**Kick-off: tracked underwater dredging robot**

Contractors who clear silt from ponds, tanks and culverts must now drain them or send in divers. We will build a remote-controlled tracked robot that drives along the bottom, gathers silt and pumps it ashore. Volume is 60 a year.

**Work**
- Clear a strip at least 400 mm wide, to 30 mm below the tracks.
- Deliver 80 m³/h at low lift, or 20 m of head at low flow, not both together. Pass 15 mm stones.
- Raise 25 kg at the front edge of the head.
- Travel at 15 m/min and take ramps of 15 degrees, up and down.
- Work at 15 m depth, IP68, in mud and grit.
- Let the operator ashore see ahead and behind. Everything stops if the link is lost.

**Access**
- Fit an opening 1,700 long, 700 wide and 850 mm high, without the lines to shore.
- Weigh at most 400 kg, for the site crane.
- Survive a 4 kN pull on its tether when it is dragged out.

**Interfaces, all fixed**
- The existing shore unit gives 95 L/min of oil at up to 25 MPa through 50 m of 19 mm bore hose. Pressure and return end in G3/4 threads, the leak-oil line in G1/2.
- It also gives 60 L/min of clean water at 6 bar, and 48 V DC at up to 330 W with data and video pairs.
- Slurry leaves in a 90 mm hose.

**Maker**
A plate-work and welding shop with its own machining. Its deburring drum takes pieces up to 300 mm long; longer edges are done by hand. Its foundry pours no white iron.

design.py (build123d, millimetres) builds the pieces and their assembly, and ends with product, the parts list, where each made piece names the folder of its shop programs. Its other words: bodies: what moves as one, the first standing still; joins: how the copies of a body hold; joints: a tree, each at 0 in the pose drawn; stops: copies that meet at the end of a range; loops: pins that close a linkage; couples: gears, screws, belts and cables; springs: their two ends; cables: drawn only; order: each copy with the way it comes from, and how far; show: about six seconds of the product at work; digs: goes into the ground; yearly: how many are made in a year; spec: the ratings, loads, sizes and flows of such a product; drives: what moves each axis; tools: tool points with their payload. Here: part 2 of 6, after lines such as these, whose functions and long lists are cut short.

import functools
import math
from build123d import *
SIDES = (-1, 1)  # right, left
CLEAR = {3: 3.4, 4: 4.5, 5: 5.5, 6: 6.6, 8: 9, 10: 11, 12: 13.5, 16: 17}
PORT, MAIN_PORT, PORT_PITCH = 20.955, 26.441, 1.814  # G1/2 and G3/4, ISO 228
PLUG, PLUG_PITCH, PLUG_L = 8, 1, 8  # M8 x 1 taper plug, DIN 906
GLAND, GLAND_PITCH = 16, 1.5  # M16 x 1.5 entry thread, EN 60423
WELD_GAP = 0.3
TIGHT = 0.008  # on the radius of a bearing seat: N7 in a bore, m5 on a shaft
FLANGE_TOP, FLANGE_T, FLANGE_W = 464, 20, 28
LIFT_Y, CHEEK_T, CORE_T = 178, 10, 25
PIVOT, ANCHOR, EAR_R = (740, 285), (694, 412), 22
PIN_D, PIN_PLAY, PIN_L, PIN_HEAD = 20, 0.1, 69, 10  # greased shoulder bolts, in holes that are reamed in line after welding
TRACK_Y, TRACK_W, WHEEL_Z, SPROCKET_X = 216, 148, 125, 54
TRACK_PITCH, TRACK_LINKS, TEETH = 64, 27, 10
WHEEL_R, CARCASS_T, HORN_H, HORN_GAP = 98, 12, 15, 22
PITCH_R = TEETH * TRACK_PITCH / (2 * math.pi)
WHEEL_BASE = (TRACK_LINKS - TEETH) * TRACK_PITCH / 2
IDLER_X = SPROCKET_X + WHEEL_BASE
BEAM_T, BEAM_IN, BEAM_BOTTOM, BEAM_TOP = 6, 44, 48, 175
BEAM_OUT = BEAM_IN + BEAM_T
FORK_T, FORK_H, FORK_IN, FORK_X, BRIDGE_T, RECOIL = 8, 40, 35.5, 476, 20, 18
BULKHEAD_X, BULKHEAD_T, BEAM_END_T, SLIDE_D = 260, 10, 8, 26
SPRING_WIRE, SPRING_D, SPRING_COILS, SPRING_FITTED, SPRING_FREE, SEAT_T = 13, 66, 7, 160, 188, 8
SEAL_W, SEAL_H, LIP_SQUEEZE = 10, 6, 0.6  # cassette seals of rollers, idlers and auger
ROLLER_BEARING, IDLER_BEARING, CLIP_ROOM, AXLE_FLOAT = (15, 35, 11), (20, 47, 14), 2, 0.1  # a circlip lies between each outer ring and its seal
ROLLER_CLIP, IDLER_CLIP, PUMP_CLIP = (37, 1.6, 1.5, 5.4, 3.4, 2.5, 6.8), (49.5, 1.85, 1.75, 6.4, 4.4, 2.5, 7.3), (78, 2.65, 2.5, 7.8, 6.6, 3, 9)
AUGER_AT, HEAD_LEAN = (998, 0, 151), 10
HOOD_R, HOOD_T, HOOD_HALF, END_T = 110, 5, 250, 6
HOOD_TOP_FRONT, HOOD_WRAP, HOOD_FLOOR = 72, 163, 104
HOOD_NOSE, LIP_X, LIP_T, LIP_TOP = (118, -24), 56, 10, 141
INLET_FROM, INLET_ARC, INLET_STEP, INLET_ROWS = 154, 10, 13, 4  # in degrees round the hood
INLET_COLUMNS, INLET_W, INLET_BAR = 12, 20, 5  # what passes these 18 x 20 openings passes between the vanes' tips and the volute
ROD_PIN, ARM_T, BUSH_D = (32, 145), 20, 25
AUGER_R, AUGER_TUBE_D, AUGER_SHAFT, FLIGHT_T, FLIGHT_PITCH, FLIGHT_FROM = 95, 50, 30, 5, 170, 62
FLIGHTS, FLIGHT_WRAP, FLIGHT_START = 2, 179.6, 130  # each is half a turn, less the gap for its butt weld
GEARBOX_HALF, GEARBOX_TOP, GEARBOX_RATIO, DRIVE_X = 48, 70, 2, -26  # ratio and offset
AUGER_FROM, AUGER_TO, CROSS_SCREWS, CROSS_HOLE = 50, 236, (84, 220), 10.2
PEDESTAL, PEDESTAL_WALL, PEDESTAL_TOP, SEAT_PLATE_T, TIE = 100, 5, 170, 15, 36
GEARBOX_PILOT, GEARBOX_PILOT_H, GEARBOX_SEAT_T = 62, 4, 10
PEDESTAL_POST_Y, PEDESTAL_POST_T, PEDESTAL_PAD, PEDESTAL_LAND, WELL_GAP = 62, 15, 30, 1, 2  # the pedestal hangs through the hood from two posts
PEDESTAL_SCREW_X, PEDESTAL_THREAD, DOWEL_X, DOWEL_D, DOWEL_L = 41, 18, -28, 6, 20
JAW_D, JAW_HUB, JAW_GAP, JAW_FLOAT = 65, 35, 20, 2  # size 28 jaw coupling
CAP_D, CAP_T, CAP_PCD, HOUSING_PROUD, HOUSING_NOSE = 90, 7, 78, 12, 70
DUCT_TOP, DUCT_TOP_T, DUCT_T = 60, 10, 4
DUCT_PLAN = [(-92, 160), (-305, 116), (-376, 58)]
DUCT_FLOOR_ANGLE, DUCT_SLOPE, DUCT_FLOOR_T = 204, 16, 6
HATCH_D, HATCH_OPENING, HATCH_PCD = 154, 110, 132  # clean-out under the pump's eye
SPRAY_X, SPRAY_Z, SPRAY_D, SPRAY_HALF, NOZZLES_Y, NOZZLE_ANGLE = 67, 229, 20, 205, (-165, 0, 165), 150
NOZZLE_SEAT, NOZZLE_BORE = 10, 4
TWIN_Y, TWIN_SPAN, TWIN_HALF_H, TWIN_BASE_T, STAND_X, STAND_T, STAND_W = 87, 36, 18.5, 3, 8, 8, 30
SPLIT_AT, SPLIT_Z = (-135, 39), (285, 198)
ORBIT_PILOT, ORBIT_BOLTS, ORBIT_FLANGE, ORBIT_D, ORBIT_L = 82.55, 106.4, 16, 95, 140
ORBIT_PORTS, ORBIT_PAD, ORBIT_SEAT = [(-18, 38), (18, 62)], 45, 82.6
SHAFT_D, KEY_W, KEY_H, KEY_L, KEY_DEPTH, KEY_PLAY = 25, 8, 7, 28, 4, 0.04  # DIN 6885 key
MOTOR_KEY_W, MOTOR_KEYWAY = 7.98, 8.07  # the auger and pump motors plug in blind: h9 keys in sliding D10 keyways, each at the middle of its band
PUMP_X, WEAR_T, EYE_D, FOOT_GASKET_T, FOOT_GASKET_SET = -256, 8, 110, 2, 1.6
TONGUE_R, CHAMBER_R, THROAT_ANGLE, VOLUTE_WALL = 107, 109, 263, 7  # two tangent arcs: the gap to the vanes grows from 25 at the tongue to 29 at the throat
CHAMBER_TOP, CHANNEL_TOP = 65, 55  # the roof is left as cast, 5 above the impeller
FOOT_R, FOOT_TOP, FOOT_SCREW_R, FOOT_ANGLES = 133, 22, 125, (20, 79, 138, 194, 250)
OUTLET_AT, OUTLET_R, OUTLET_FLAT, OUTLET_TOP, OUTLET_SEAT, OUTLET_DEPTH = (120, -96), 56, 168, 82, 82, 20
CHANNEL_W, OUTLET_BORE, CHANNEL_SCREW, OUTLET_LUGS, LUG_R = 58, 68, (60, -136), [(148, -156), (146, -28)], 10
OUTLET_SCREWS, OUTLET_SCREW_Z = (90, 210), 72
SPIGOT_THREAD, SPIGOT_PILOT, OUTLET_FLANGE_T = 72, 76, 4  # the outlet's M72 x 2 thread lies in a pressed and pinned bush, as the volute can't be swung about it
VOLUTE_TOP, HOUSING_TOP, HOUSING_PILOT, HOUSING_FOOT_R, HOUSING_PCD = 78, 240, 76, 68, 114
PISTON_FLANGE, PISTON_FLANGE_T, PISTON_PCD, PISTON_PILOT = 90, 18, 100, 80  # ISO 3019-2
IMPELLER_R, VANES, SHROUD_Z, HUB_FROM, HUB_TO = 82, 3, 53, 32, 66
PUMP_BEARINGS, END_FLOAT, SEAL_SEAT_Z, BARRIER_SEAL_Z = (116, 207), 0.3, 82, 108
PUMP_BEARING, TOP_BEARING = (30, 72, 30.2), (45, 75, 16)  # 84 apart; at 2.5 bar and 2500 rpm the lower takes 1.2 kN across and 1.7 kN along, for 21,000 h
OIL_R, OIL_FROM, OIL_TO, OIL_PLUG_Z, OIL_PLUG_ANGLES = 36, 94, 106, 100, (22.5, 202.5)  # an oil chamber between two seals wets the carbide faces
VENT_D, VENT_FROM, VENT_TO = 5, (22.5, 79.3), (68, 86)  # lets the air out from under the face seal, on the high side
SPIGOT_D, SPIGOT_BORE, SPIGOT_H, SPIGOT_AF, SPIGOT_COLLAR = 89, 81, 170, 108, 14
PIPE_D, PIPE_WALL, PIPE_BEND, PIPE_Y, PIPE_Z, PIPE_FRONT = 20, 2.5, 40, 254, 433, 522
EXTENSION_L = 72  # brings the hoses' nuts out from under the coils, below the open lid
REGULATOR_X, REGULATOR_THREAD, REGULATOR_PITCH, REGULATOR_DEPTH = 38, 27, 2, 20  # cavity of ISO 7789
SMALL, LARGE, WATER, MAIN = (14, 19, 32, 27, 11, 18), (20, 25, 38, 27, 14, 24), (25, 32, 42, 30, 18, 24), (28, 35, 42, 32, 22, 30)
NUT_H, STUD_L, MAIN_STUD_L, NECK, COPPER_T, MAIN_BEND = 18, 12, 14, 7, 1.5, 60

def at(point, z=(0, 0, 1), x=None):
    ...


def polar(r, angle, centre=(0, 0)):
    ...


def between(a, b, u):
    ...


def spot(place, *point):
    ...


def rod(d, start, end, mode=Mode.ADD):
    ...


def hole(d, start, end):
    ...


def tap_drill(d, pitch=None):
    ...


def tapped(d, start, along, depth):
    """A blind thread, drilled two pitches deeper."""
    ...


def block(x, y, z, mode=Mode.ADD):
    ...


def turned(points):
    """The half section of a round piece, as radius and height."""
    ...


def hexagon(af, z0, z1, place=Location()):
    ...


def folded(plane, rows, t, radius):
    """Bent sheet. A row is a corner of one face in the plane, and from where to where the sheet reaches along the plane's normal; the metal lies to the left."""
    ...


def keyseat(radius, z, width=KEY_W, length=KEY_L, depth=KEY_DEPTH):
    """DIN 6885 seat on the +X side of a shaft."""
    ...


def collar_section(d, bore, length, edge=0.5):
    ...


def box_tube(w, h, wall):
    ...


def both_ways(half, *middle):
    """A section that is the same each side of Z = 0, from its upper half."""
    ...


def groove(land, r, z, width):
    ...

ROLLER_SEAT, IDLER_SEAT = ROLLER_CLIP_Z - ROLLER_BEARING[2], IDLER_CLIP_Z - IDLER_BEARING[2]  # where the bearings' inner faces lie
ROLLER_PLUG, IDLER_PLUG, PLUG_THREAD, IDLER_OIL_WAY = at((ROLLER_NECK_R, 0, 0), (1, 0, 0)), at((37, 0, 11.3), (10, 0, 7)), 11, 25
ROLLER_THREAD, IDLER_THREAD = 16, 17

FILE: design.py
ROLLER_AXLE = both_ways([(9.5, ROLLER_SEAT - AXLE_FLOAT / 2), (7.5, ROLLER_SEAT - AXLE_FLOAT / 2), (7.5, BEAM_IN, 0.8), (0, BEAM_IN)])
IDLER_AXLE = both_ways([(12.5, IDLER_SEAT - AXLE_FLOAT / 2), (10, IDLER_SEAT - AXLE_FLOAT / 2), (10, FORK_IN, 0.8), (0, FORK_IN)])


def make_roller_axle():
    with BuildPart() as axle:
        revolve(turned(ROLLER_AXLE), Axis.Z)
        for side in SIDES:
            tapped(8, (0, 0, side * BEAM_IN), (0, 0, -side), ROLLER_THREAD)
    return axle.part


def make_idler_axle():
    with BuildPart() as axle:
        revolve(turned(IDLER_AXLE), Axis.Z)
        for side in SIDES:
            tapped(10, (0, 0, side * FORK_IN), (0, 0, -side), IDLER_THREAD)
    return axle.part


def make_fork_leg():
    length = IDLER_X - FORK_X
    with BuildPart() as leg:
        with BuildSketch():
            Rectangle(length, FORK_H, align=(Align.MAX, Align.CENTER))
            Circle(FORK_H / 2)
            Circle(CLEAR[10] / 2, mode=Mode.SUBTRACT)
        extrude(amount=FORK_T / 2, both=True)
    return leg.part


def make_fork_bridge():
    with BuildPart() as bridge:
        with BuildSketch():
            Rectangle(2 * FORK_IN, FORK_H)
            Circle(8, mode=Mode.SUBTRACT)
        extrude(amount=BRIDGE_T)
    return bridge.part


SLIDE_L = BEAM_OUT + 0.5 - FORK_IN - FORK_T
SLIDE_SECTION = collar_section(SLIDE_D, 10.5, SLIDE_L)
SEAT_SPIGOT_R = SPRING_D / 2 - SPRING_WIRE - 1
SPRING_SEAT = [(8.25, 0), (SPRING_D / 2, 0, 0.5), (SPRING_D / 2, SEAT_T, 0.5), (SEAT_SPIGOT_R, SEAT_T), (SEAT_SPIGOT_R, SEAT_T + 10, 1), (8.25, SEAT_T + 10)]


def make_slide_bush():
    with BuildPart() as bush:
        revolve(turned(SLIDE_SECTION), Axis.Z)
    return bush.part


def make_spring_seat():
    with BuildPart() as seat:
        revolve(turned(SPRING_SEAT), Axis.Z)
    return seat.part


def make_recoil_spring():
    with BuildPart() as spring:
        with BuildSketch():
            Circle(SPRING_D / 2)
            Circle(SPRING_D / 2 - SPRING_WIRE, mode=Mode.SUBTRACT)
        extrude(amount=SPRING_FITTED)
    return spring.part


def on_track(s):
    """The place s along the pitch line from above the sprocket: Y outward, Z across."""
    bend, s = math.pi * PITCH_R, s % (TRACK_LINKS * TRACK_PITCH)
    if s > WHEEL_BASE + bend:
        return Location((WHEEL_BASE, 0, 0), (0, 0, 180)) * on_track(s - WHEEL_BASE - bend)
    return Location((min(s, WHEEL_BASE), 0, 0), (0, 0, -math.degrees(max(s - WHEEL_BASE, 0) / PITCH_R)))


def make_track():
    tread, half = WHEEL_R + CARCASS_T, TRACK_W / 2
    pad = lambda y, length, z0, z1: Wire.make_polygon([(-length / 2, y, z0), (length / 2, y, z0), (length / 2, y, z1), (-length / 2, y, z1)])
    lugs = {side: Solid.make_loft([pad(tread - 3, 36, side * 11, side * (half - 0.5)), pad(WHEEL_Z - 0.3, 13, side * 16, side * (half - 9))], True) for side in SIDES}
    rib = lambda side, k: Solid.make_loft([Pos(5 * k, 0) * pad(tread - 1, 2, side * (half - 4), side * (half - 0.5)), Pos(3 * k, 0) * pad(WHEEL_Z - 1.3, 1.5, side * (half - 11), side * (half - 7.5))], True)
    lugs = {side: lug + [rib(side, k) for k in (-1, 0, 1)] for side, lug in lugs.items()}  # three fine ribs fan out on each lug's end
    horns = [Solid.make_loft([pad(WHEEL_R + 1, 26, side * HORN_GAP / 2, side * 23), pad(WHEEL_R - HORN_H, 10, side * (HORN_GAP / 2 + 2), side * 21)], True) for side in SIDES]
    window = Solid.make_box(30, 24, 19, Plane(origin=(-15, WHEEL_R - 8, -9.5)))
    cores = [k * TRACK_PITCH for k in range(TRACK_LINKS)]
    with BuildPart() as track:
        with BuildSketch():
            with Locations((WHEEL_BASE / 2, 0)):
                SlotCenterToCenter(WHEEL_BASE, 2 * tread)
                SlotCenterToCenter(WHEEL_BASE, 2 * WHEEL_R, mode=Mode.SUBTRACT)
        extrude(amount=half, both=True)
        with BuildSketch(*[Plane.XY.offset(side * half) for side in SIDES]):  # the mould's seam along both edges
            with Locations((WHEEL_BASE / 2, 0)):
                SlotCenterToCenter(WHEEL_BASE, tread + WHEEL_R + 1)
                SlotCenterToCenter(WHEEL_BASE, tread + WHEEL_R - 1, mode=Mode.SUBTRACT)
        extrude(amount=0.4, both=True, mode=Mode.SUBTRACT)
        add([on_track(s + TRACK_PITCH / 2) * window for s in cores], mode=Mode.SUBTRACT)
        add([on_track(s + TRACK_PITCH * (1 - side) / 4 + 42) * lugs[side] for s in cores for side in SIDES] + [on_track(s) * horn for s in cores for horn in horns])
    return track.part


# ---------------------------------------------------------------- head

HEAD = Location(AUGER_AT, (0, -HEAD_LEAN, 0))
ARM_EYE = tuple(spot(HEAD.inverse(), PIVOT[0], 0, PIVOT[1]))[::2]
HOOD_END_ANGLE = 90 + HOOD_WRAP
HOOD_EDGE = polar(HOOD_FLOOR, HOOD_END_ANGLE + 90, polar(HOOD_R, HOOD_END_ANGLE))
END_FACE = HOOD_HALF + END_T
TIES = [(x, y) for x in (-TIE, TIE) for y in (-TIE, TIE)]
PEDESTAL_L = PEDESTAL_TOP - GEARBOX_TOP - GEARBOX_SEAT_T


def sector(first, last):
    with BuildSketch(Plane.XZ, mode=Mode.PRIVATE) as wedge:
        Polygon((0, 0), *[polar(3 * HOOD_R, a) for a in (first, (first + last) / 2, last)], align=None)
    return wedge.sketch


def make_hood_shell():
    inner, well = HOOD_R - HOOD_T, PEDESTAL / 2 + WELL_GAP
    with BuildPart() as shell:
        with BuildSketch(Plane.XZ):
            with BuildLine():
                for r in (HOOD_R, inner):
                    Line((HOOD_TOP_FRONT, r), (0, r))
                    CenterArc((0, 0), r, 90, HOOD_WRAP)
                    PolarLine(polar(r, HOOD_END_ANGLE), HOOD_FLOOR, HOOD_END_ANGLE + 90)
                Line((HOOD_TOP_FRONT, HOOD_R), (HOOD_TOP_FRONT, inner))
                PolarLine(HOOD_EDGE, HOOD_T, HOOD_END_ANGLE + 180)
            make_face()
        extrude(amount=HOOD_HALF, both=True)
        for first in range(INLET_FROM, INLET_FROM + INLET_ROWS * INLET_STEP, INLET_STEP):
            for k in range(INLET_COLUMNS):
                extrude(Pos(0, (k - (INLET_COLUMNS - 1) / 2) * (INLET_W + INLET_BAR)) * sector(first, first + INLET_ARC), amount=INLET_W / 2, both=True, mode=Mode.SUBTRACT)
        extrude(sector(90, math.degrees(math.acos((DRIVE_X - well) / inner))), amount=well, both=True, mode=Mode.SUBTRACT)
        block((0, DRIVE_X + well), (-well, well), (inner, HOOD_R), Mode.SUBTRACT)
    return shell.part


def make_hood_end():
    with BuildPart() as end:
        with BuildSketch():
            with BuildLine():
                CenterArc((0, 0), HOOD_R, 90, HOOD_WRAP)
                Polyline(polar(HOOD_R, HOOD_END_ANGLE), HOOD_EDGE, HOOD_NOSE, (LIP_X + LIP_T, LIP_TOP), (LIP_X - 4, LIP_TOP))
                RadiusArc((LIP_X - 4, LIP_TOP), (18, HOOD_R), -50)
                Line((18, HOOD_R), (0, HOOD_R))
            make_face()
            Circle((HOUSING_NOSE + WELD_GAP) / 2, mode=Mode.SUBTRACT)
        extrude(amount=END_T / 2, both=True)
    return end.part


def make_hood_lip():
    with BuildPart() as lip:
        Box(LIP_T, 2 * HOOD_HALF, LIP_TOP - HOOD_R, align=(Align.MIN, Align.CENTER, Align.MIN))
    return lip.part


def make_lift_arm():
    eye, heel = EAR_R - 1, 163
    with BuildPart() as arm:
        with BuildSketch():
            with BuildLine():
                ThreePointArc(polar(eye, 50, ARM_EYE), polar(eye, 140, ARM_EYE), polar(eye, 225, ARM_EYE))
                ThreePointArc(polar(eye, 225, ARM_EYE), (-172, 99), polar(HOOD_R, heel))
                CenterArc((0, 0), HOOD_R, 90, heel - 90)
                Line((0, HOOD_R), (0, 134))
                ThreePointArc((0, 134), (-120, 133), polar(eye, 50, ARM_EYE))
            make_face()
            with Locations(ARM_EYE):
                Circle(BUSH_D / 2, mode=Mode.SUBTRACT)
        extrude(amount=ARM_T / 2, both=True)
    return arm.part


BUSH_FLANGE = (CORE_T - ARM_T) / 2 - 0.75  # the right arm places the head, with 0.75 a side; the left floats by 2.5 each way on a plain bush
BUSH_SECTION = [(PIN_D / 2, -BUSH_FLANGE, 0.5), (17, -BUSH_FLANGE, 0.3), (17, 0), (BUSH_D / 2 + 0.025, 0), (BUSH_D / 2 + 0.025, ARM_T / 2 - 0.5, 0.5), (PIN_D / 2, ARM_T / 2 - 0.5)]
FLOATING_SECTION = both_ways([(BUSH_D / 2 + 0.025, ARM_T / 2, 0.5)]) + both_ways([(PIN_D / 2, ARM_T / 2, 0.5)])[::-1]


def make_arm_bush():
    with BuildPart() as bush:
        revolve(turned(BUSH_SECTION), Axis.Z)
    return bush.part


def make_floating_bush():
    with BuildPart() as bush:
        revolve(turned(FLOATING_SECTION), Axis.Z)
    return bush.part


def make_rod_lug():
    eye = EAR_R - 1
    with BuildPart() as lug:
        with BuildSketch():
            with BuildLine():
                Polyline(polar(eye, 165, ROD_PIN), (2, HOOD_R), (ROD_PIN[0] + eye, HOOD_R), polar(eye, 0, ROD_PIN))
                CenterArc(ROD_PIN, eye, 0, 165)
            make_face()
            with Locations(ROD_PIN):
                Circle(PIN_D / 2, mode=Mode.SUBTRACT)
        extrude(amount=CHEEK_T / 2, both=True)
    return lug.part


PIN_GRIP = CORE_T + 2 * CHEEK_T
PIN_R, PIN_SHANK, PIN_RELIEF, PIN_AF = (PIN_D - PIN_PLAY) / 2, PIN_GRIP - 0.5, 3, 24
PIN_SECTION = [(0, -PIN_L), (8, -PIN_L, 1.5), (8, -PIN_SHANK - PIN_RELIEF), (6.5, -PIN_SHANK - PIN_RELIEF), (6.5, -PIN_SHANK), (PIN_R, -PIN_SHANK, 1), (PIN_R, 0), (14, 0), (14, PIN_HEAD, 2), (0, PIN_HEAD)]
GREASE_WAY, GREASE_THREAD, GREASE_HOLE = PIN_L - PIN_GRIP / 2 + 2, 8, 3


def make_pivot_bolt():
    with BuildPart() as bolt:
        revolve(turned(PIN_SECTION), Axis.Z)
        with BuildSketch():
            RegularPolygon(PIN_AF / 2, 6, major_radius=False)
        extrude(amount=PIN_L, both=True, mode=Mode.INTERSECT)
        core = tap_drill(6) / 2
        revolve(turned([(0, -PIN_L), (3, -PIN_L), (3, GREASE_THREAD - PIN_L), (core, GREASE_THREAD - PIN_L), (core, GREASE_WAY - PIN_L), (0, GREASE_WAY - PIN_L + 0.6 * core)]), Axis.Z, mode=Mode.SUBTRACT)
        hole(GREASE_HOLE, (0, 0, -PIN_GRIP / 2), (PIN_D, 0, -PIN_GRIP / 2))
    return bolt.part


DUCT_FOOT = polar(HOOD_R, DUCT_FLOOR_ANGLE)
DUCT_UNDER = DUCT_TOP - DUCT_TOP_T
duct_floor_z = lambda x: DUCT_FOOT[1] + (DUCT_FOOT[0] - x) * math.tan(math.radians(DUCT_SLOPE))
CHAMBER_AT = polar(CHAMBER_R - TONGUE_R, THROAT_ANGLE)
CHANNEL_FROM = polar(CHAMBER_R - CHANNEL_W / 2 - 1, THROAT_ANGLE - 1, CHAMBER_AT)
FOOT_SCREWS = [polar(FOOT_SCREW_R, a, CHAMBER_AT) for a in FOOT_ANGLES] + [CHANNEL_SCREW] + OUTLET_LUGS
HATCH_X = (PUMP_X - DUCT_FOOT[0]) / math.cos(math.radians(DUCT_SLOPE))
HATCH_SCREWS = [polar(HATCH_PCD / 2, 45 + 90 * k) for k in range(4)]


def duct_outline(front, along):
    rim = [(front, between(*DUCT_PLAN[:2], front) + 7), (DUCT_PLAN[1][0] - 3, DUCT_PLAN[1][1] + 7), (DUCT_PLAN[2][0] - 7, DUCT_PLAN[2][1] + 3)]
    return [(along(x), y) for x, y in rim] + [(along(x), -y) for x, y in rim[::-1]]


def make_duct_top():
    front = -math.sqrt(HOOD_R ** 2 - DUCT_UNDER ** 2)
    with BuildPart() as top:
        with BuildSketch():
            Polygon(*duct_outline(front, lambda x: x - PUMP_X), align=None)
            add(foot_outline(flat=front - PUMP_X))
            Circle(EYE_D / 2 + 5, mode=Mode.SUBTRACT)
            with Locations(FOOT_SCREWS):
                Circle(4, mode=Mode.SUBTRACT)
        extrude(amount=-DUCT_TOP_T)
    return top.part


def make_duct_floor():
    with BuildPart() as floor:
        with BuildSketch():
            Polygon(*duct_outline(DUCT_FOOT[0], lambda x: (x - DUCT_FOOT[0]) / math.cos(math.radians(DUCT_SLOPE))), align=None)
            with Locations((HATCH_X, 0)):
                Circle(HATCH_OPENING / 2, mode=Mode.SUBTRACT)
                with Locations(HATCH_SCREWS):
                    Circle(3, mode=Mode.SUBTRACT)
        extrude(amount=-DUCT_FLOOR_T)
    return floor.part


def make_duct_hatch():
    with BuildPart() as hatch:
        with BuildSketch():
            Circle(HATCH_D / 2)
            with Locations(HATCH_SCREWS):
                Circle(CLEAR[6] / 2, mode=Mode.SUBTRACT)
        extrude(amount=DUCT_T)
    return hatch.part


def make_duct_wall():
    rows = [(x, -y, duct_floor_z(x - DUCT_T), DUCT_UNDER) for x, y in DUCT_PLAN]
    with BuildPart() as wall:
        add(folded(Plane.XY, rows + [(x, -y, a, b) for x, y, a, b in rows[::-1]], DUCT_T, DUCT_T))
        for side in SIDES:  # both ends follow the hood
            mouth = [Vector(x, side * between(*DUCT_PLAN[:2], x), z) for x, z in (polar(HOOD_R + 0.1, a) for a in (146, 180, 214))]
            rim = Face(Wire([Edge.make_three_point_arc(*mouth), Edge.make_line(mouth[2], mouth[0])]))
            extrude(rim, amount=2 * DUCT_T, both=True, mode=Mode.SUBTRACT)
    return wall.part


def make_pedestal():
    with BuildPart() as pedestal:
        extrude(box_tube(PEDESTAL, PEDESTAL, PEDESTAL_WALL), amount=PEDESTAL_L)
    return pedestal.part

def make_gearbox_seat():
    """Its face and pilot are cut in one setting with the motor seat's lands, on the welded pedestal alone."""
    with BuildPart() as seat:
        with BuildSketch():
            RectangleRounded(PEDESTAL, PEDESTAL, 2 * PEDESTAL_WALL)
            Circle(GEARBOX_PILOT / 2, mode=Mode.SUBTRACT)
            with Locations(TIES):
                Circle(CLEAR[8] / 2, mode=Mode.SUBTRACT)
        extrude(amount=GEARBOX_SEAT_T)
    return seat.part


TIE_SINK, POST_TOP, LAND_FROM = 9, PEDESTAL_TOP + PEDESTAL_LAND, PEDESTAL_POST_Y - (PEDESTAL_POST_T + 1) / 2
PEDESTAL_SCREWS = [(end * PEDESTAL_SCREW_X, side * PEDESTAL_POST_Y) for side in SIDES for end in SIDES]
DOWELS = [(DOWEL_X, side * PEDESTAL_POST_Y) for side in SIDES]


def make_motor_seat():
    with BuildPart() as seat:
        with BuildSketch():
            RectangleRounded(PEDESTAL + 16, PEDESTAL + 40, 10)
            Circle(ORBIT_SEAT / 2, mode=Mode.SUBTRACT)
            with GridLocations(0, ORBIT_BOLTS, 1, 2):
                Circle(6, mode=Mode.SUBTRACT)
            with Locations(PEDESTAL_SCREWS):
                Circle(CLEAR[8] / 2, mode=Mode.SUBTRACT)
            with Locations(DOWELS):
                Circle(DOWEL_D / 2, mode=Mode.SUBTRACT)
        extrude(amount=-SEAT_PLATE_T)
        with Locations(TIES):
            CounterBoreHole(CLEAR[8] / 2, 7, TIE_SINK)
        for side in SIDES:  # the lands that lie on the posts
            block((-PEDESTAL, PEDESTAL), sorted((side * LAND_FROM, side * PEDESTAL)), (-SEAT_PLATE_T, PEDESTAL_LAND - SEAT_PLATE_T), Mode.SUBTRACT)
    return seat.part


def post_blank(stock=0):
    """It stands on the hood; the hollow between its two pads clears the motor's screw."""
    rear, front, top, hollow = DRIVE_X - PEDESTAL / 2, DRIVE_X + PEDESTAL / 2, POST_TOP + stock, PEDESTAL / 2 - PEDESTAL_PAD
    heel = (rear, math.sqrt(HOOD_R ** 2 - rear ** 2))
    with BuildPart(mode=Mode.PRIVATE) as blank:
        with BuildSketch():
            with BuildLine():
                Polyline((0, HOOD_R), (front, HOOD_R), (front, top), (DRIVE_X + hollow, top))
                ThreePointArc((DRIVE_X + hollow, POST_TOP - 2), (DRIVE_X, POST_TOP - 12), (DRIVE_X - hollow, POST_TOP - 2))
                for side in SIDES:
                    Line((DRIVE_X + side * hollow, top), (DRIVE_X + side * hollow, POST_TOP - 2))
                Polyline((DRIVE_X - hollow, top), (rear, top), heel)
                RadiusArc(heel, (0, HOOD_R), HOOD_R)
            make_face()
        extrude(amount=PEDESTAL_POST_T / 2, both=True)
    return blank.part


def make_pedestal_post():
    """Its pads and holes are cut from above, in the setting of the welded head in which both end bearings' seats are bored."""
    with BuildPart() as post:
        add(post_blank())
        for end in SIDES:
            tapped(8, (DRIVE_X + end * PEDESTAL_SCREW_X, POST_TOP, 0), (0, -1, 0), PEDESTAL_THREAD)
        hole(DOWEL_D, (DRIVE_X + DOWEL_X, POST_TOP, 0), (DRIVE_X + DOWEL_X, POST_TOP - DOWEL_L / 2 - 2, 0))
    return post.part


BEARING_FACE = END_FACE + HOUSING_PROUD
AUGER_HOUSING_OUT = [(HOUSING_NOSE / 2, AUGER_TO + 2, 1), (HOUSING_NOSE / 2, END_FACE), (CAP_D / 2, END_FACE, 0.5), (CAP_D / 2, BEARING_FACE, 0.5)]
FLOAT, CAP_GASKET_T = 1.6, 2  # the end bearings float so far each way in the welded hood
AUGER_HOUSING_IN = [(23.5 - TIGHT, AUGER_TO + 2, 0.5), (23.5 - TIGHT, BEARING_FACE - 16 - FLOAT), (31, BEARING_FACE - 16 - FLOAT), (31, BEARING_FACE, 0.5)]
CAP_SECTION = [(0, 4), (25, 4), (25, 0), (CAP_D / 2, 0, 0.5), (CAP_D / 2, CAP_T, 1), (0, CAP_T)]
CAP_SCREWS = [polar(CAP_PCD / 2, 90 * k) for k in range(4)]
STUB_FROM = CROSS_SCREWS[1] - 18
STUB_SECTION = [(0, STUB_FROM), (AUGER_SHAFT / 2 + TIGHT, STUB_FROM, 1), (AUGER_SHAFT / 2 + TIGHT, BEARING_FACE), (18, BEARING_FACE), (18, BEARING_FACE + 3, 0.5), (0, BEARING_FACE + 3)]
AUGER_SOCKET, AUGER_SEAT, CROSS_SINK = 56, 20, 17
AUGER_INSIDE = [(15.05, AUGER_FROM, 1), (15.05, AUGER_FROM + AUGER_SOCKET), (14, AUGER_FROM + AUGER_SOCKET), (14, STUB_FROM - 2), (15.05, STUB_FROM - 2), (15.05, AUGER_TO, 1)]
AUGER_OUTSIDE = [(AUGER_TUBE_D / 2, AUGER_FROM, 1), (AUGER_TUBE_D / 2, AUGER_TO, 1)]


def make_auger_housing():
    with BuildPart() as housing:
        revolve(turned(AUGER_HOUSING_OUT + AUGER_HOUSING_IN[::-1]), Axis.Z)
        for x, y in CAP_SCREWS:
            hole(6, (x, y, END_FACE), (x, y, BEARING_FACE))
    return housing.part


def make_bearing_cap():
    with BuildPart() as cap:
        revolve(turned(CAP_SECTION), Axis.Z)
        for x, y in CAP_SCREWS:
            hole(CLEAR[6], (x, y, 0), (x, y, CAP_T))
    return cap.part


def make_cap_gasket():
    with BuildPart() as gasket:
        with BuildSketch():
            Circle(CAP_D / 2)
            Circle(31.5, mode=Mode.SUBTRACT)
            with Locations(CAP_SCREWS):
                Circle(CLEAR[6] / 2, mode=Mode.SUBTRACT)
        extrude(amount=CAP_GASKET_T)
    return gasket.part


def make_stub_axle():
    with BuildPart() as axle:
        revolve(turned(STUB_SECTION), Axis.Z)
        hole(CROSS_HOLE, (-20, 0, CROSS_SCREWS[1]), (20, 0, CROSS_SCREWS[1]))
    return axle.part


def make_auger_tube():
    r = AUGER_TUBE_D / 2
    with BuildPart() as tube:
        revolve(turned(AUGER_OUTSIDE + AUGER_INSIDE[::-1]), Axis.Z)
        for z in CROSS_SCREWS:
            hole(10, (-r, 0, z), (0, 0, z))
            hole(CROSS_HOLE, (0, 0, z), (r, 0, z))
            hole(CROSS_SINK, (AUGER_SEAT, 0, z), (r, 0, z))
    return tube.part


def flight_half_height(r):
    return FLIGHT_T / 2 * math.hypot(1, FLIGHT_PITCH / (2 * math.pi * r))


def helical(points, left, turns=FLIGHT_WRAP / 360):
    return Solid.sweep(turned(points).face(), Wire([Edge.make_helix(FLIGHT_PITCH, FLIGHT_PITCH * turns, AUGER_R / 2, lefthand=left)]), is_frenet=True)


FLIGHT_RADII = (AUGER_TUBE_D / 2 + 0.2, 35, 55, AUGER_R)
FLIGHT_SECTION = [(r, -flight_half_height(r)) for r in FLIGHT_RADII] + [(r, flight_half_height(r)) for r in FLIGHT_RADII[::-1]]


def make_flight_right():
    with BuildPart() as flight:
        add(helical(FLIGHT_SECTION, True))
    return flight.part


def make_flight_left():
    with BuildPart() as flight:
        add(helical(FLIGHT_SECTION, False))
    return flight.part


MOTOR_SEAT_Z = PEDESTAL_TOP + SEAT_PLATE_T
MOTOR_SHAFT_L, MOTOR_COLLAR, GEARBOX_SOCKET = 42, 11, 34
JAW_L = 2 * JAW_HUB + JAW_GAP
JAW_Z = MOTOR_SEAT_Z - MOTOR_COLLAR - JAW_FLOAT - JAW_L
DRIVE_FROM, DRIVE_TO = GEARBOX_TOP - GEARBOX_SOCKET + 2, JAW_Z + JAW_HUB - 1
DRIVE_KEYS = (DRIVE_FROM + 16, DRIVE_TO - 16)
SHAFT_R = (SHAFT_D - 0.03) / 2
DRIVE_SECTION = [(0, DRIVE_FROM), (SHAFT_R, DRIVE_FROM, 1), (SHAFT_R, GEARBOX_TOP), (15, GEARBOX_TOP, 0.5), (15, JAW_Z, 0.5), (SHAFT_R, JAW_Z), (SHAFT_R, DRIVE_TO, 1), (0, DRIVE_TO)]
HUB_KEY_TOP = SHAFT_D / 2 + 3.3
keyway = lambda width: (-(width + KEY_PLAY) / 2, (width + KEY_PLAY) / 2)


def make_drive_shaft():
    with BuildPart() as shaft:
        revolve(turned(DRIVE_SECTION), Axis.Z)
        for z in DRIVE_KEYS:
            extrude(keyseat(SHAFT_D / 2, z), amount=KEY_H, mode=Mode.SUBTRACT)
    return shaft.part


TWIN_X = SPRAY_X - TWIN_SPAN / 2
STAND_TOP = SPRAY_Z - TWIN_HALF_H - TWIN_BASE_T


def make_clamp_stand():
    t = STAND_T
    corners = [(STAND_X + t, HOOD_R), (STAND_X + t, STAND_TOP - t), (TWIN_X + 35, STAND_TOP - t)]
    with BuildPart() as stand:
        add(folded(Plane.XZ, [(x, z, -STAND_W / 2, STAND_W / 2) for x, z in corners], t, t + 2))
        hole(8, (TWIN_X, 0, STAND_TOP), (TWIN_X, 0, STAND_TOP - t))
    return stand.part


SPLIT_OFFSET = 17  # from a splitter's axis to its post


def make_splitter_post():
    with BuildPart() as post:
        with BuildSketch():
            with Locations((0, DUCT_TOP)):
                Rectangle(30, SPLIT_Z[0] + 16 - DUCT_TOP, align=(Align.CENTER, Align.MIN))
            with Locations([(0, z) for z in SPLIT_Z]):
                Circle(CLEAR[8] / 2, mode=Mode.SUBTRACT)
        extrude(amount=STAND_T)
    return post.part


def make_spray_bar():
    with BuildPart() as bar:
        rod(SPRAY_D, (0, -SPRAY_HALF, 0), (0, SPRAY_HALF, 0))
        hole(SPRAY_D - 2 * PIPE_WALL, (0, -SPRAY_HALF, 0), (0, SPRAY_HALF, 0))
        for y in NOZZLES_Y:
            hole(NOZZLE_SEAT, (0, y, 0), (0, y, SPRAY_D))
    return bar.part


NOZZLE_SECTION = [(NOZZLE_SEAT / 2 - 0.1, -3, 0.5), (NOZZLE_SEAT / 2 - 0.1, 0), (9, 0, 0.5), (9, 20), (7, 20), (7, 26), (4, 32), (NOZZLE_BORE / 2, 32), (NOZZLE_BORE / 2, -3)]


def make_nozzle():
    with BuildPart() as nozzle:
        revolve(turned(NOZZLE_SECTION), Axis.Z)
    return nozzle.part


# ---------------------------------------------------------------- pump

DRAFT = math.tan(math.radians(1.5))
HOUSING_SCREWS = [polar(HOUSING_PCD / 2, 45 + 90 * k) for k in range(4)]
PISTON_SCREWS = [polar(PISTON_PCD / 2, 90 * k) for k in range(4)]
FOOT_Z = WEAR_T + FOOT_GASKET_SET
WEAR_FLAT = -PUMP_X - math.sqrt(HOOD_R ** 2 - DUCT_TOP ** 2) - 1


def foot_outline(grow=0, flat=OUTLET_FLAT):
    """Chamber, outlet and its two lugs within their common tangents, cut off flat toward the hood."""
    rounds = [(CHAMBER_AT, FOOT_R + grow), (OUTLET_LUGS[0], LUG_R + grow), (OUTLET_AT, OUTLET_R + 3 + grow), (OUTLET_LUGS[1], LUG_R + grow)]
    normals = [math.degrees(math.atan2(b[1] - a[1], b[0] - a[0]) - math.acos((p - q) / math.dist(a, b))) for (a, p), (b, q) in zip(rounds, rounds[1:] + rounds[:1])]
    with BuildSketch(mode=Mode.PRIVATE) as outline:
        with BuildLine():
            for (centre, r), (following, reach), before, after in zip(rounds, rounds[1:] + rounds[:1], normals[-1:] + normals, normals):
                CenterArc(centre, r, before, (after - before) % 360)
                Line(polar(r, after, centre), polar(reach, after, following))
        make_face()
        with Locations((flat + grow, 0)):
            Rectangle(100, 400, align=(Align.MIN, Align.CENTER), mode=Mode.SUBTRACT)
    return outline.sketch


def make_wear_plate():
    with BuildPart() as plate:
        extrude(foot_outline(flat=WEAR_FLAT), amount=WEAR_T)
        Cylinder(EYE_D / 2, 2 * WEAR_T, mode=Mode.SUBTRACT)
        with Locations(FOOT_SCREWS):
            Cylinder(CLEAR[8] / 2, 2 * WEAR_T, mode=Mode.SUBTRACT)
    return plate.part


def dome(centre, r, z0, z1, edge=0):
    """A drafted round boss, r wide at the foot of the volute; its top edge may be rounded."""
    with BuildPart(mode=Mode.PRIVATE) as boss:
        with Locations((*centre, z0)):
            Cone(r - (z0 - WEAR_T) * DRAFT, r - (z1 - WEAR_T) * DRAFT, z1 - z0, align=(Align.CENTER, Align.CENTER, Align.MIN))
        if edge:
            fillet(boss.edges().filter_by(GeomType.CIRCLE).sort_by(Axis.Z)[-1], edge)
    return boss.part


def channel(width, z0, z1, edge):
    run = Vector(OUTLET_AT) - Vector(CHANNEL_FROM)
    low, high = (width / 2 - (z - WEAR_T) * DRAFT for z in (z0, z1))
    with BuildPart(mode=Mode.PRIVATE) as way_out:
        with BuildSketch(Plane(origin=(*CHANNEL_FROM, 0), x_dir=Vector(-run.Y, run.X), z_dir=run)) as section:
            Polygon((-low, z0), (low, z0), (high, z1), (-high, z1), align=None)
            fillet(section.vertices().group_by(Axis.Y)[-1], edge)
        extrude(amount=run.length)
    return way_out.part


def inside_corners(part):
    """The edges where two faces meet in a hollow angle."""
    normals = {edge: [face.normal_at(edge @ 0.5) for face in part.faces() if edge in face.edges()] for edge in part.edges()}
    return [edge for edge, (a, *b) in normals.items() if b and a.dot(b[0]) < 0.98 and part.is_inside(edge @ 0.5 + (a - b[0]).normalized() * 0.3)]


def volute_body(stock=0):
    """The outside as cast, with stock on the foot and on both bosses."""
    base, roof = FOOT_Z - stock, CHAMBER_TOP + VOLUTE_WALL
    with BuildPart(mode=Mode.PRIVATE) as body:
        loft([Pos(0, 0, z) * foot_outline((WEAR_T - z) * DRAFT) for z in (base, FOOT_TOP)], ruled=True)
        add(dome(CHAMBER_AT, CHAMBER_R + VOLUTE_WALL, base, roof, 19))
        add(channel(CHANNEL_W + 2 * VOLUTE_WALL, base, CHANNEL_TOP + VOLUTE_WALL, 16))
        add(dome(OUTLET_AT, OUTLET_R, base, OUTLET_TOP + stock))
        add(dome((0, 0), HOUSING_FOOT_R + 4, CHAMBER_TOP, VOLUTE_TOP + stock))
        split(bisect_by=Plane(origin=(OUTLET_FLAT - 0.5, 0, WEAR_T), z_dir=(-1, 0, -DRAFT)))
        fillet(inside_corners(body.part), 2.5)
    return body.part


def volute_core(stock=0):
    """Chamber, channel and both openings."""
    base = FOOT_Z - stock
    with BuildPart(mode=Mode.PRIVATE) as core:
        for centre, r, middle in (((0, 0), TONGUE_R, THROAT_ANGLE + 90), (CHAMBER_AT, CHAMBER_R, THROAT_ANGLE - 90)):
            add(dome(centre, r, base, CHAMBER_TOP, 11).split(Plane(origin=(0, 0, 0), z_dir=polar(1, middle))))
        add(channel(CHANNEL_W, base, CHANNEL_TOP, 9))
        add(dome((0, 0), HOUSING_PILOT / 2 - 2, CHAMBER_TOP, VOLUTE_TOP + stock))
        add(dome(OUTLET_AT, OUTLET_BORE / 2, base, OUTLET_TOP + stock))
    return core.part


def make_volute():
    with BuildPart() as volute:
        add(volute_body())
        add(volute_core(), mode=Mode.SUBTRACT)
        hole(HOUSING_PILOT, (0, 0, CHAMBER_TOP), (0, 0, VOLUTE_TOP))
        hole(OUTLET_SEAT, (*OUTLET_AT, OUTLET_TOP - OUTLET_DEPTH), (*OUTLET_AT, OUTLET_TOP))
        for x, y in HOUSING_SCREWS:
            hole(8, (x, y, CHAMBER_TOP), (x, y, VOLUTE_TOP))
        for x, y in FOOT_SCREWS:
            hole(CLEAR[8], (x, y, WEAR_T), (x, y, FOOT_TOP))
        for a in OUTLET_SCREWS:
            hole(8, (*OUTLET_AT, OUTLET_SCREW_Z), (*polar(OUTLET_R, a, OUTLET_AT), OUTLET_SCREW_Z))
    return volute.part


def make_volute_gasket():
    with BuildPart() as gasket:
        with BuildSketch():
            add(foot_outline(flat=WEAR_FLAT))
            add(Pos(0, 0, -FOOT_Z) * -volute_core().faces().sort_by(Axis.Z)[0], mode=Mode.SUBTRACT)
            with Locations(FOOT_SCREWS):
                Circle(CLEAR[8] / 2, mode=Mode.SUBTRACT)
        extrude(amount=FOOT_GASKET_T)
    return gasket.part


HOUSING_R, HOUSING_FOOT_T, HOUSING_CAP_T = 44, 12, 14
CLIP_Z, PISTON_THREAD = PUMP_BEARINGS[1] + TOP_BEARING[2] + END_FLOAT, 14
BARRIER_R, OIL_NECK_R, THROAT_R = 26, 23, 17
LIFTING_BOSS, LIFTING_THREAD = (-48, -30, HOUSING_TOP - 13), 12  # takes an eye bolt when the pump is lifted off
OIL_CHAMBER = [(OIL_NECK_R, OIL_TO), (OIL_R, OIL_TO - 1, 1), (OIL_R, OIL_FROM + 1, 1), (THROAT_R, OIL_FROM)]
HOUSING_LOWER = [(BARRIER_R, PUMP_BEARINGS[0], 0.5), (BARRIER_R, BARRIER_SEAL_Z), (OIL_NECK_R, BARRIER_SEAL_Z), *OIL_CHAMBER, (THROAT_R, SEAL_SEAT_Z + 8), (22.5, SEAL_SEAT_Z + 8), (22.5, VOLUTE_TOP - 10, 1)]
OIL_PORTS = [at((*polar(HOUSING_R, a), OIL_PLUG_Z), polar(1, a)) for a in OIL_PLUG_ANGLES]
VENT = [Vector(*polar(r, OIL_PLUG_ANGLES[0]), z) for r, z in (VENT_FROM, VENT_TO)]
MOTOR_GROOVE, MOTOR_GROOVE_R = (HOUSING_TOP - 6, HOUSING_TOP - 3.3), PISTON_PILOT / 2 + 1.55  # a 2 mm O-ring keeps the bearings dry; their outer rings slide in H7
SEAT_R, TOP_SEAT_R, THRUST_Z = PUMP_BEARING[1] / 2, TOP_BEARING[1] / 2, PUMP_BEARINGS[0] + PUMP_BEARING[2]
HOUSING_UPPER = [(PISTON_PILOT / 2, HOUSING_TOP, 1), (PISTON_PILOT / 2, MOTOR_GROOVE[1]), (MOTOR_GROOVE_R, MOTOR_GROOVE[1]), (MOTOR_GROOVE_R, MOTOR_GROOVE[0]), (PISTON_PILOT / 2, MOTOR_GROOVE[0]),
                 (PISTON_PILOT / 2, HOUSING_TOP - 9), (TOP_SEAT_R, HOUSING_TOP - 9, 0.5), *groove(TOP_SEAT_R, PUMP_CLIP[0] / 2, CLIP_Z, PUMP_CLIP[1])[::-1],
                 (TOP_SEAT_R, PUMP_BEARINGS[1] - 2), (SEAT_R, PUMP_BEARINGS[1] - 6), (SEAT_R, PUMP_BEARINGS[0])]
HOUSING_SPIGOT = [((HOUSING_PILOT - 0.06) / 2, VOLUTE_TOP - 10, 1), ((HOUSING_PILOT - 0.06) / 2, VOLUTE_TOP)]


def piston_flange():
    with BuildSketch(mode=Mode.PRIVATE) as flange:
        RectangleRounded(PISTON_FLANGE, PISTON_FLANGE, 10, rotation=45)
    return flange.sketch


def housing_casting(low, high):
    """Body, ribs and flanges, parted across Y; low and high close its section at both ends."""
    foot, cap, lean = VOLUTE_TOP + HOUSING_FOOT_T, HOUSING_TOP - HOUSING_CAP_T, 3
    with BuildPart(mode=Mode.PRIVATE) as casting:
        revolve(turned(low + [(HOUSING_FOOT_R, foot), (HOUSING_R + 3, foot + lean), (HOUSING_R, foot + 7), (HOUSING_R, cap - 20), (HOUSING_FOOT_R, cap + 4)] + high), Axis.Z)
        with BuildPart(mode=Mode.SUBTRACT):  # the square motor flange
            with BuildSketch(Plane.XY.offset(cap - 25)):
                Circle(2 * HOUSING_FOOT_R)
                add(piston_flange(), mode=Mode.SUBTRACT)
            extrude(amount=HOUSING_TOP + 10 - cap + 25)
        rib = lambda z, reach: Wire.make_polygon([(30, -7, z), (reach, -4, z), (reach + 0.4, 0, z), (reach, 4, z), (30, 7, z)])
        for k in range(4):
            add(Solid.make_loft([rib(foot - 2, HOUSING_FOOT_R - 2), rib(cap - 25, HOUSING_R - 2)], True).rotate(Axis.Z, 90 * k))
        add(Solid.make_cone(12, 10.5, -LIFTING_BOSS[1], Plane(origin=(LIFTING_BOSS[0], 0, LIFTING_BOSS[2]), z_dir=(0, -1, 0))))
    return casting.part


def make_pump_housing():
    with BuildPart() as housing:
        add(housing_casting([(0, VOLUTE_TOP - 10)] + HOUSING_SPIGOT + [(HOUSING_FOOT_R, VOLUTE_TOP)], [(HOUSING_FOOT_R, HOUSING_TOP), (0, HOUSING_TOP)]))
        revolve(turned([(FOOT_R, VOLUTE_TOP - 10), (FOOT_R, HOUSING_TOP)] + HOUSING_UPPER + HOUSING_LOWER), Axis.Z, mode=Mode.INTERSECT)
        for x, y in HOUSING_SCREWS:
            hole(CLEAR[8], (x, y, VOLUTE_TOP), (x, y, VOLUTE_TOP + 2 * HOUSING_FOOT_T))
            hole(14, (x, y, VOLUTE_TOP + HOUSING_FOOT_T), (x, y, VOLUTE_TOP + 2 * HOUSING_FOOT_T))
        for x, y in PISTON_SCREWS:
            tapped(8, (x, y, HOUSING_TOP), (0, 0, -1), PISTON_THREAD)
        tapped(8, LIFTING_BOSS, (0, 1, 0), LIFTING_THREAD)
        for port in OIL_PORTS:
            hole(PLUG, spot(port, 0, 0, 4), spot(port, 0, 0, -PLUG_THREAD))
        past = (VENT[1] - VENT[0]).normalized()
        hole(VENT_D, VENT[0] - past, VENT[1] + past)
    return housing.part


SHAFT_FOOT, SHAFT_TOP, IMPELLER_BORE, IMPELLER_KEY = 7, HOUSING_TOP - MOTOR_COLLAR - 1, 20, (6, 28, 3.5)
IMPELLER_KEY_Z, LOWER_R, UPPER_R = (HUB_FROM + HUB_TO) / 2, PUMP_BEARING[0] / 2 + TIGHT, TOP_BEARING[0] / 2 + TIGHT
SOCKET_FLOOR, RUN_OUT = HOUSING_TOP - MOTOR_SHAFT_L - 3, 4  # the motor's keyed shaft enters the pump shaft; the keyway runs out in a groove
PUMP_SHAFT = [(0, SHAFT_FOOT), (8, SHAFT_FOOT, 1.5), (8, HUB_FROM - 3), (6.5, HUB_FROM - 3), (6.5, HUB_FROM + 1), (9.985, HUB_FROM + 1, 0.5), (9.985, HUB_TO), (12.5, HUB_TO, 0.5),
              (12.5, PUMP_BEARINGS[0]), (LOWER_R, PUMP_BEARINGS[0], 0.5), (LOWER_R, THRUST_Z), (19, THRUST_Z, 0.5), (19, SOCKET_FLOOR - 20), (25.5, SOCKET_FLOOR - 10),
              (25.5, PUMP_BEARINGS[1], 0.5), (UPPER_R, PUMP_BEARINGS[1]), (UPPER_R, SHAFT_TOP, 1), (SHAFT_D / 2, SHAFT_TOP, 0.8),
              (SHAFT_D / 2, SOCKET_FLOOR + RUN_OUT), (HUB_KEY_TOP + 0.2, SOCKET_FLOOR + RUN_OUT), (HUB_KEY_TOP + 0.2, SOCKET_FLOOR), (0, SOCKET_FLOOR)]


def make_pump_shaft():
    with BuildPart() as shaft:
        revolve(turned(PUMP_SHAFT), Axis.Z)
        block((0, HUB_KEY_TOP), (-MOTOR_KEYWAY / 2, MOTOR_KEYWAY / 2), (SOCKET_FLOOR, SHAFT_TOP), Mode.SUBTRACT)
        extrude(keyseat(IMPELLER_BORE / 2, IMPELLER_KEY_Z, *IMPELLER_KEY), amount=6, mode=Mode.SUBTRACT)
    return shaft.part


SPACER_D, SPACER_BORE = 2 * SEAT_R - 0.1, 65  # between the outer rings, a tenth short so that it never preloads them
SPACER_SECTION = collar_section(SPACER_D, SPACER_BORE, PUMP_BEARINGS[1] - THRUST_Z - 0.1)


def make_bearing_spacer():
    with BuildPart() as spacer:
        revolve(turned(SPACER_SECTION), Axis.Z)
    return spacer.part


IMPELLER_KEY_TOP = IMPELLER_BORE / 2 + 2.8


def impeller_casting(stock=0):
    with BuildPart(mode=Mode.PRIVATE) as casting:
        revolve(turned([(0, HUB_FROM), (18, HUB_FROM), (20, SHROUD_Z - 6), (28, SHROUD_Z), (IMPELLER_R, SHROUD_Z + 1), (IMPELLER_R, SHROUD_Z + 7),
                        (24, SHROUD_Z + 7), (20, HUB_TO - 2), (20, HUB_TO + stock), (0, HUB_TO + stock)]), Axis.Z)
        with BuildSketch(Plane.XY.offset(WEAR_T + 1)):
            for k in range(VANES):  # swept back from a turn to the left
                SlotArc(Edge.make_three_point_arc(*[polar(r, a + 360 * k / VANES) for r, a in ((34, 0), (57, -52), (IMPELLER_R - 4, -98))]), 6)
        extrude(amount=SHROUD_Z + 2 - WEAR_T)
        fillet([edge for edge in inside_corners(casting.part) if edge.geom_type != GeomType.CIRCLE], 0.8)
    return casting.part


def make_impeller():
    with BuildPart() as impeller:
        add(impeller_casting())
        hole(IMPELLER_BORE, (0, 0, HUB_FROM), (0, 0, HUB_TO))
        block((0, IMPELLER_KEY_TOP), keyway(IMPELLER_KEY[0]), (HUB_FROM, HUB_TO), Mode.SUBTRACT)
    return impeller.part


SPIGOT_R, PILOT_R, PILOT_L, SPIGOT_DEPTH = SPIGOT_D / 2, (SPIGOT_PILOT - 0.1) / 2, 8, OUTLET_DEPTH + OUTLET_FLANGE_T - 1
RING_GROOVE, RING_GROOVE_W, GROOVE_R, SPIGOT_RELIEF = -6, 2.7, SPIGOT_PILOT / 2 - 1.6, 3  # a 2 mm O-ring enters over a 20 degree lead-in
SCREW_GROOVE, SCREW_GROOVE_W, SCREW_GROOVE_R = OUTLET_SCREW_Z - OUTLET_TOP - OUTLET_FLANGE_T, 8.5, OUTLET_SEAT / 2 - 1.5
THREAD_R, RELIEF_R, BUSH_R = SPIGOT_THREAD / 2, SPIGOT_THREAD / 2 - 1.5, OUTLET_SEAT / 2 + 0.03
SPIGOT_PILOT_SECTION = [(THREAD_R, -SPIGOT_DEPTH, 1.5), (THREAD_R, -PILOT_L - SPIGOT_RELIEF), (RELIEF_R, -PILOT_L - SPIGOT_RELIEF), (RELIEF_R, -PILOT_L), (PILOT_R, -PILOT_L, 0.5),
                        *groove(PILOT_R, GROOVE_R, RING_GROOVE, RING_GROOVE_W), (PILOT_R, 0)]
OUTLET_BUSH_OUT = [(BUSH_R, -SPIGOT_DEPTH, 1), *groove(BUSH_R, SCREW_GROOVE_R, SCREW_GROOVE - SCREW_GROOVE_W / 2, SCREW_GROOVE_W), (BUSH_R, -OUTLET_FLANGE_T),
                   (OUTLET_R - 2, -OUTLET_FLANGE_T), (OUTLET_R - 2, 0, 0.5)]
OUTLET_BUSH_MOUTH = [(SPIGOT_PILOT / 2 + 0.7, 0), (SPIGOT_PILOT / 2, -2), (SPIGOT_PILOT / 2, -PILOT_L - 1)]
SPIGOT_NECKS, BARB_R = [(44, 92), (130, 138)], SPIGOT_R + 1.5
SPIGOT_OUTSIDE = [(58, 0, 1), (58, SPIGOT_COLLAR, 2), (50, SPIGOT_COLLAR), (50, 44, 2), *[p for low, high in SPIGOT_NECKS for p in ((BARB_R, low), (SPIGOT_R, low), (SPIGOT_R, high), (BARB_R, high))],
                  (BARB_R, 160), (SPIGOT_R, SPIGOT_H, 0.5)]
SPIGOT_THROAT = 62
SPIGOT_INSIDE = [(SPIGOT_THROAT / 2, -SPIGOT_DEPTH), (SPIGOT_THROAT / 2, 30), (SPIGOT_BORE / 2, 60), (SPIGOT_BORE / 2, SPIGOT_H, 0.5)]


def make_outlet_bush():
    with BuildPart() as bush:
        revolve(turned(OUTLET_BUSH_OUT + OUTLET_BUSH_MOUTH + [(THREAD_R, -PILOT_L - 1), (THREAD_R, -SPIGOT_DEPTH)]), Axis.Z)
    return bush.part


def make_spigot():
    with BuildPart() as spigot:
        revolve(turned(SPIGOT_PILOT_SECTION + SPIGOT_OUTSIDE + SPIGOT_INSIDE[::-1]), Axis.Z)
        with BuildSketch():
            Circle(70)
            RegularPolygon(SPIGOT_AF / 2, 8, major_radius=False, rotation=22.5, mode=Mode.SUBTRACT)
        extrude(amount=SPIGOT_COLLAR, mode=Mode.SUBTRACT)
    return spigot.part


# ---------------------------------------------------------------- bought units


def ring(d, bore, length, edge=0):
    with BuildPart(mode=Mode.PRIVATE) as part:
        revolve(turned([(bore / 2, 0, edge), (d / 2, 0, edge), (d / 2, length, edge), (bore / 2, length, edge)] if edge else [(bore / 2, 0), (d / 2, 0), (d / 2, length), (bore / 2, length)]), Axis.Z)
    return part.part


def bearing_ring(bore, d, width, outer):
    race = bore + 0.32 * (d - bore)
    return ring(d, race + 0.2, width, 0.6) if outer else ring(race, bore, width, 0.6)


def lip_seal(bore, d):
    r = bore / 2
    with BuildPart() as seal:
        revolve(turned([(d / 2, 0, 0.6), (d / 2, 7, 0.6), (r + 1.5, 7), (r, 6.5), (r, 6), (r + 1.5, 5), (r, 2), (r + 2, 0.5), (r + 3, 0.5), (r + 3, 5), (d / 2 - 2.5, 5), (d / 2 - 2.5, 0)]), Axis.Z)
    return seal.part


def cassette_case(bore, d):
    """Its back is Z = 0; both lips and the open side face the mud. The rubber rim and the lips have their free sizes."""
    s, r = d / 2 - SEAL_H - LIP_SQUEEZE, d / 2 + 0.1
    lips = [(s + 3, 2), (s + 3, SEAL_W - 2), (s + 2, SEAL_W - 1.5), (s, SEAL_W - 3), (s + 1.5, 5), (s, 3.5), (s + 1.5, 1.5), (s + 1.5, 0.5)]
    with BuildPart() as case:
        revolve(turned([(r, 0, 0.6), (r, SEAL_W, 0.6), (r - 2, SEAL_W), (r - 2, 2), *lips, (r - 2, 0.5), (r - 2, 0)]), Axis.Z)
    return case.part


def cassette_sleeve(bore, d):
    """It grips the axle by a rubber lining; the lips run on it, and its flange makes a labyrinth with the case."""
    r, track, rim = bore / 2 - 0.05, d / 2 - SEAL_H, d / 2 - 2.5
    with BuildPart() as sleeve:
        revolve(turned([(r, 0), (r + 1, 0), (r + 1, 0.5), (track, 0.5), (track, SEAL_W - 1), (rim, SEAL_W - 1), (rim, SEAL_W), (r, SEAL_W)]), Axis.Z)
    return sleeve.part


def screw(kind, d, length):
    """ISO 4017 "hex", ISO 4762 "cap" or ISO 7380 "button"; the head bears on Z = 0."""
    af, hex_h = {6: (10, 4), 8: (13, 5.3), 10: (16, 6.4), 12: (18, 7.5), 16: (24, 10)}.get(d, (0, 0))
    cap, key = {3: (5.5, 2.5), 4: (7, 3), 5: (8.5, 4), 6: (10, 5), 8: (13, 6), 10: (16, 8), 12: (18, 10), 16: (24, 14)}[d]
    with BuildPart() as part:
        revolve(turned([(0, -length), (d / 2, -length, 0.5), (d / 2, 0), (0, 0)]), Axis.Z)
        if kind == "hex":
            hexagon(af, 0, hex_h)
        else:
            top, r = (d, cap / 2) if kind == "cap" else (0.55 * d, 0.875 * d)
            revolve(turned([(0, 0), (r, 0), (r, top, 0.1 * d), (0, top)] if kind == "cap" else [(0, 0), (r, 0), (r, 0.15 * top), (0.8 * r, 0.65 * top), (0.5 * r, top), (0, top)]), Axis.Z)
            with BuildSketch(Plane.XY.offset(top)):
                RegularPolygon((key if kind == "cap" else 0.62 * d) / 2, 6, major_radius=False)
            extrude(amount=-top / 2, mode=Mode.SUBTRACT)
    return part.part


def nut(d, af, height, collar=0):
    with BuildPart() as part:
        hexagon(af, 0, height)
        if collar:
            revolve(turned([(0, height), (0.47 * af, height), (0.4 * af, height + collar), (0, height + collar)]), Axis.Z)
        hole(d, (0, 0, 0), (0, 0, height + collar))
    return part.part


def plain_rod(d, length):
    with BuildPart() as part:
        revolve(turned([(0, -length), (d / 2, -length, 0.6), (d / 2, 0), (0, 0)]), Axis.Z)
    return part.part


def parallel_key(radius, width, height, length, depth):
    with BuildPart() as key:
        extrude(keyseat(radius, 0, width, length, depth), amount=height)
    return key.part

def eye_bolt(collar, d=10):
    """The eye has the proportions of DIN 580."""
    with BuildPart() as bolt:
        revolve(turned([(0, -17), (d / 2, -17, 0.9), (d / 2, 0), (collar / 2, 0), (collar / 2, 0.36 * d), (0.3 * d, 0.8 * d), (0, 0.8 * d)]), Axis.Z)
        with Locations(Location((0, 0, 2.25 * d), (90, 0, 0))):
            Torus(1.75 * d, d / 2)
    return bolt.part


def make_eye_bolt():
    return eye_bolt(25)


def make_swivel_eye():
    return eye_bolt(FLANGE_T)


def make_tow_eye():
    return eye_bolt(30, 12)


def socket_plug(section, key, top, depth):
    with BuildPart() as plug:
        revolve(turned(section), Axis.Z)
        with BuildSketch(Plane.XY.offset(top)):
            RegularPolygon(key / 2, 6, major_radius=False)
        extrude(amount=-depth, mode=Mode.SUBTRACT)
    return plug.part


def make_oil_plug():
    return socket_plug([(0, -PLUG_L), (PLUG / 2, -PLUG_L, 0.6), (PLUG / 2, 0), (0, 0)], 4, 0, 4)


def make_bilge_plug():
    return socket_plug([(0, -14), (PORT / 2, -14, 1), (PORT / 2, 0), (13, 0), (13, 4, 0.5), (0, 4)], 10, 4, 7.5)


GREASE_NIPPLE_D = 6  # thread, major diameter
GREASE_NIPPLE_DEEP = 5.5  # length of the thread
GREASE_NIPPLE_AF = 7  # hexagon, across flats
GREASE_NIPPLE_BODY = 3  # height of the hexagon
GREASE_NIPPLE_ANGLE = 0  # the head's lean from the thread's axis
GREASE_NIPPLE_Z = 3  # height at which the head's axis leaves the thread's
GREASE_NIPPLE_OUT = 0  # along the head's axis to its foot
GREASE_NIPPLE_HEAD = 6.5  # diameter of the head's bead, which the coupler grips


def make_grease_nipple():
    lean = math.radians(GREASE_NIPPLE_ANGLE)
    along = (math.sin(lean), 0, math.cos(lean))
    with BuildPart() as nipple:
        Cylinder(GREASE_NIPPLE_D / 2, GREASE_NIPPLE_DEEP, align=(Align.CENTER, Align.CENTER, Align.MAX))
        chamfer(nipple.edges().group_by(Axis.Z)[0], 0.6)
        with BuildSketch():
            RegularPolygon(GREASE_NIPPLE_AF / 2, 6, major_radius=False, rotation=30)  # a flat faces +x
        extrude(amount=GREASE_NIPPLE_BODY)
        with BuildSketch(Plane(origin=(0, 0, GREASE_NIPPLE_Z), x_dir=(along[2], 0, -along[0]), z_dir=(0, -1, 0))):  # half the head
            f = GREASE_NIPPLE_OUT
            Polygon((0, 0), (3, 0), (3, f), (2.45, f + 1.4), (2.45, f + 2.8), (GREASE_NIPPLE_HEAD / 2, f + 3.8), (GREASE_NIPPLE_HEAD / 2, f + 4.9), (1.6, f + 7.5), (0, f + 7.5), align=None)
        revolve(axis=Axis((0, 0, GREASE_NIPPLE_Z), along))
        with Locations(Plane(origin=(0, 0, GREASE_NIPPLE_Z), x_dir=(along[2], 0, -along[0]), z_dir=along).offset(GREASE_NIPPLE_OUT + 7.5)):
            Cylinder(1, 1, mode=Mode.SUBTRACT)
            with Locations((0, 0, -0.9)):
                Sphere(0.9)  # the ball that closes it
        with Locations((0, 0, -GREASE_NIPPLE_DEEP)):
            Cylinder(1.25, GREASE_NIPPLE_DEEP + GREASE_NIPPLE_Z, align=(Align.CENTER, Align.CENTER, Align.MIN), mode=Mode.SUBTRACT)
    return nipple.part


def make_relief_valve():
    with BuildPart() as valve:
        revolve(turned([(0, -MAIN_STUD_L), (MAIN_PORT / 2, -MAIN_STUD_L, 1), (MAIN_PORT / 2, 0), (15, 0), (15, 30), (18, 30), (18, 36, 2), (0, 36)]), Axis.Z)
        hexagon(32, 0, 12)
        for k in range(6):
            hole(10, (*polar(12, 60 * k), 22), (*polar(16, 60 * k), 22))
    return valve.part


CONNECTOR_H, CONNECTOR_THREAD, CONNECTOR_PLUG_L = 16, 16, 58


def make_tether_socket():
    with BuildPart() as socket:
        revolve(turned([(0, -CONNECTOR_THREAD), (GLAND / 2, -CONNECTOR_THREAD, 0.5), (GLAND / 2, 0), (10, 0), (10, CONNECTOR_H), (0, CONNECTOR_H)]), Axis.Z)
        hexagon(22, 0, 7)
    return socket.part


def make_tether_plug():
    with BuildPart() as plug:
        revolve(turned([(0, CONNECTOR_H), (10, CONNECTOR_H), (10, 8), (13, 8, 0.5), (13, 36, 1), (9, 36), (5.5, CONNECTOR_PLUG_L), (0, CONNECTOR_PLUG_L)]), Axis.Z)
    return plug.part


def port_extension(port, stud, af, bore):
    with BuildPart() as extension:
        revolve(turned([(0, -stud), (port / 2, -stud, 1), (port / 2, 0), (0, 0)]), Axis.Z)
        hexagon(af, 0, EXTENSION_L)
        hole(port, (0, 0, EXTENSION_L - stud - 2), (0, 0, EXTENSION_L))
        hole(bore, (0, 0, -stud), (0, 0, EXTENSION_L))
    return extension.part


def make_port_extension():
    return port_extension(PORT, STUD_L, SMALL[3], 12)


def make_main_extension():
    return port_extension(MAIN_PORT, MAIN_STUD_L, MAIN[3], 17)


def make_flow_regulator():
    with BuildPart() as regulator:
        revolve(turned([(0, -REGULATOR_DEPTH), (REGULATOR_THREAD / 2, -REGULATOR_DEPTH, 1), (REGULATOR_THREAD / 2, 0), (10, 0), (10, 26), (5, 26), (5, 40, 1), (0, 40)]), Axis.Z)
        hexagon(32, 0, 12)
        hexagon(17, 26, 32)
    return regulator.part
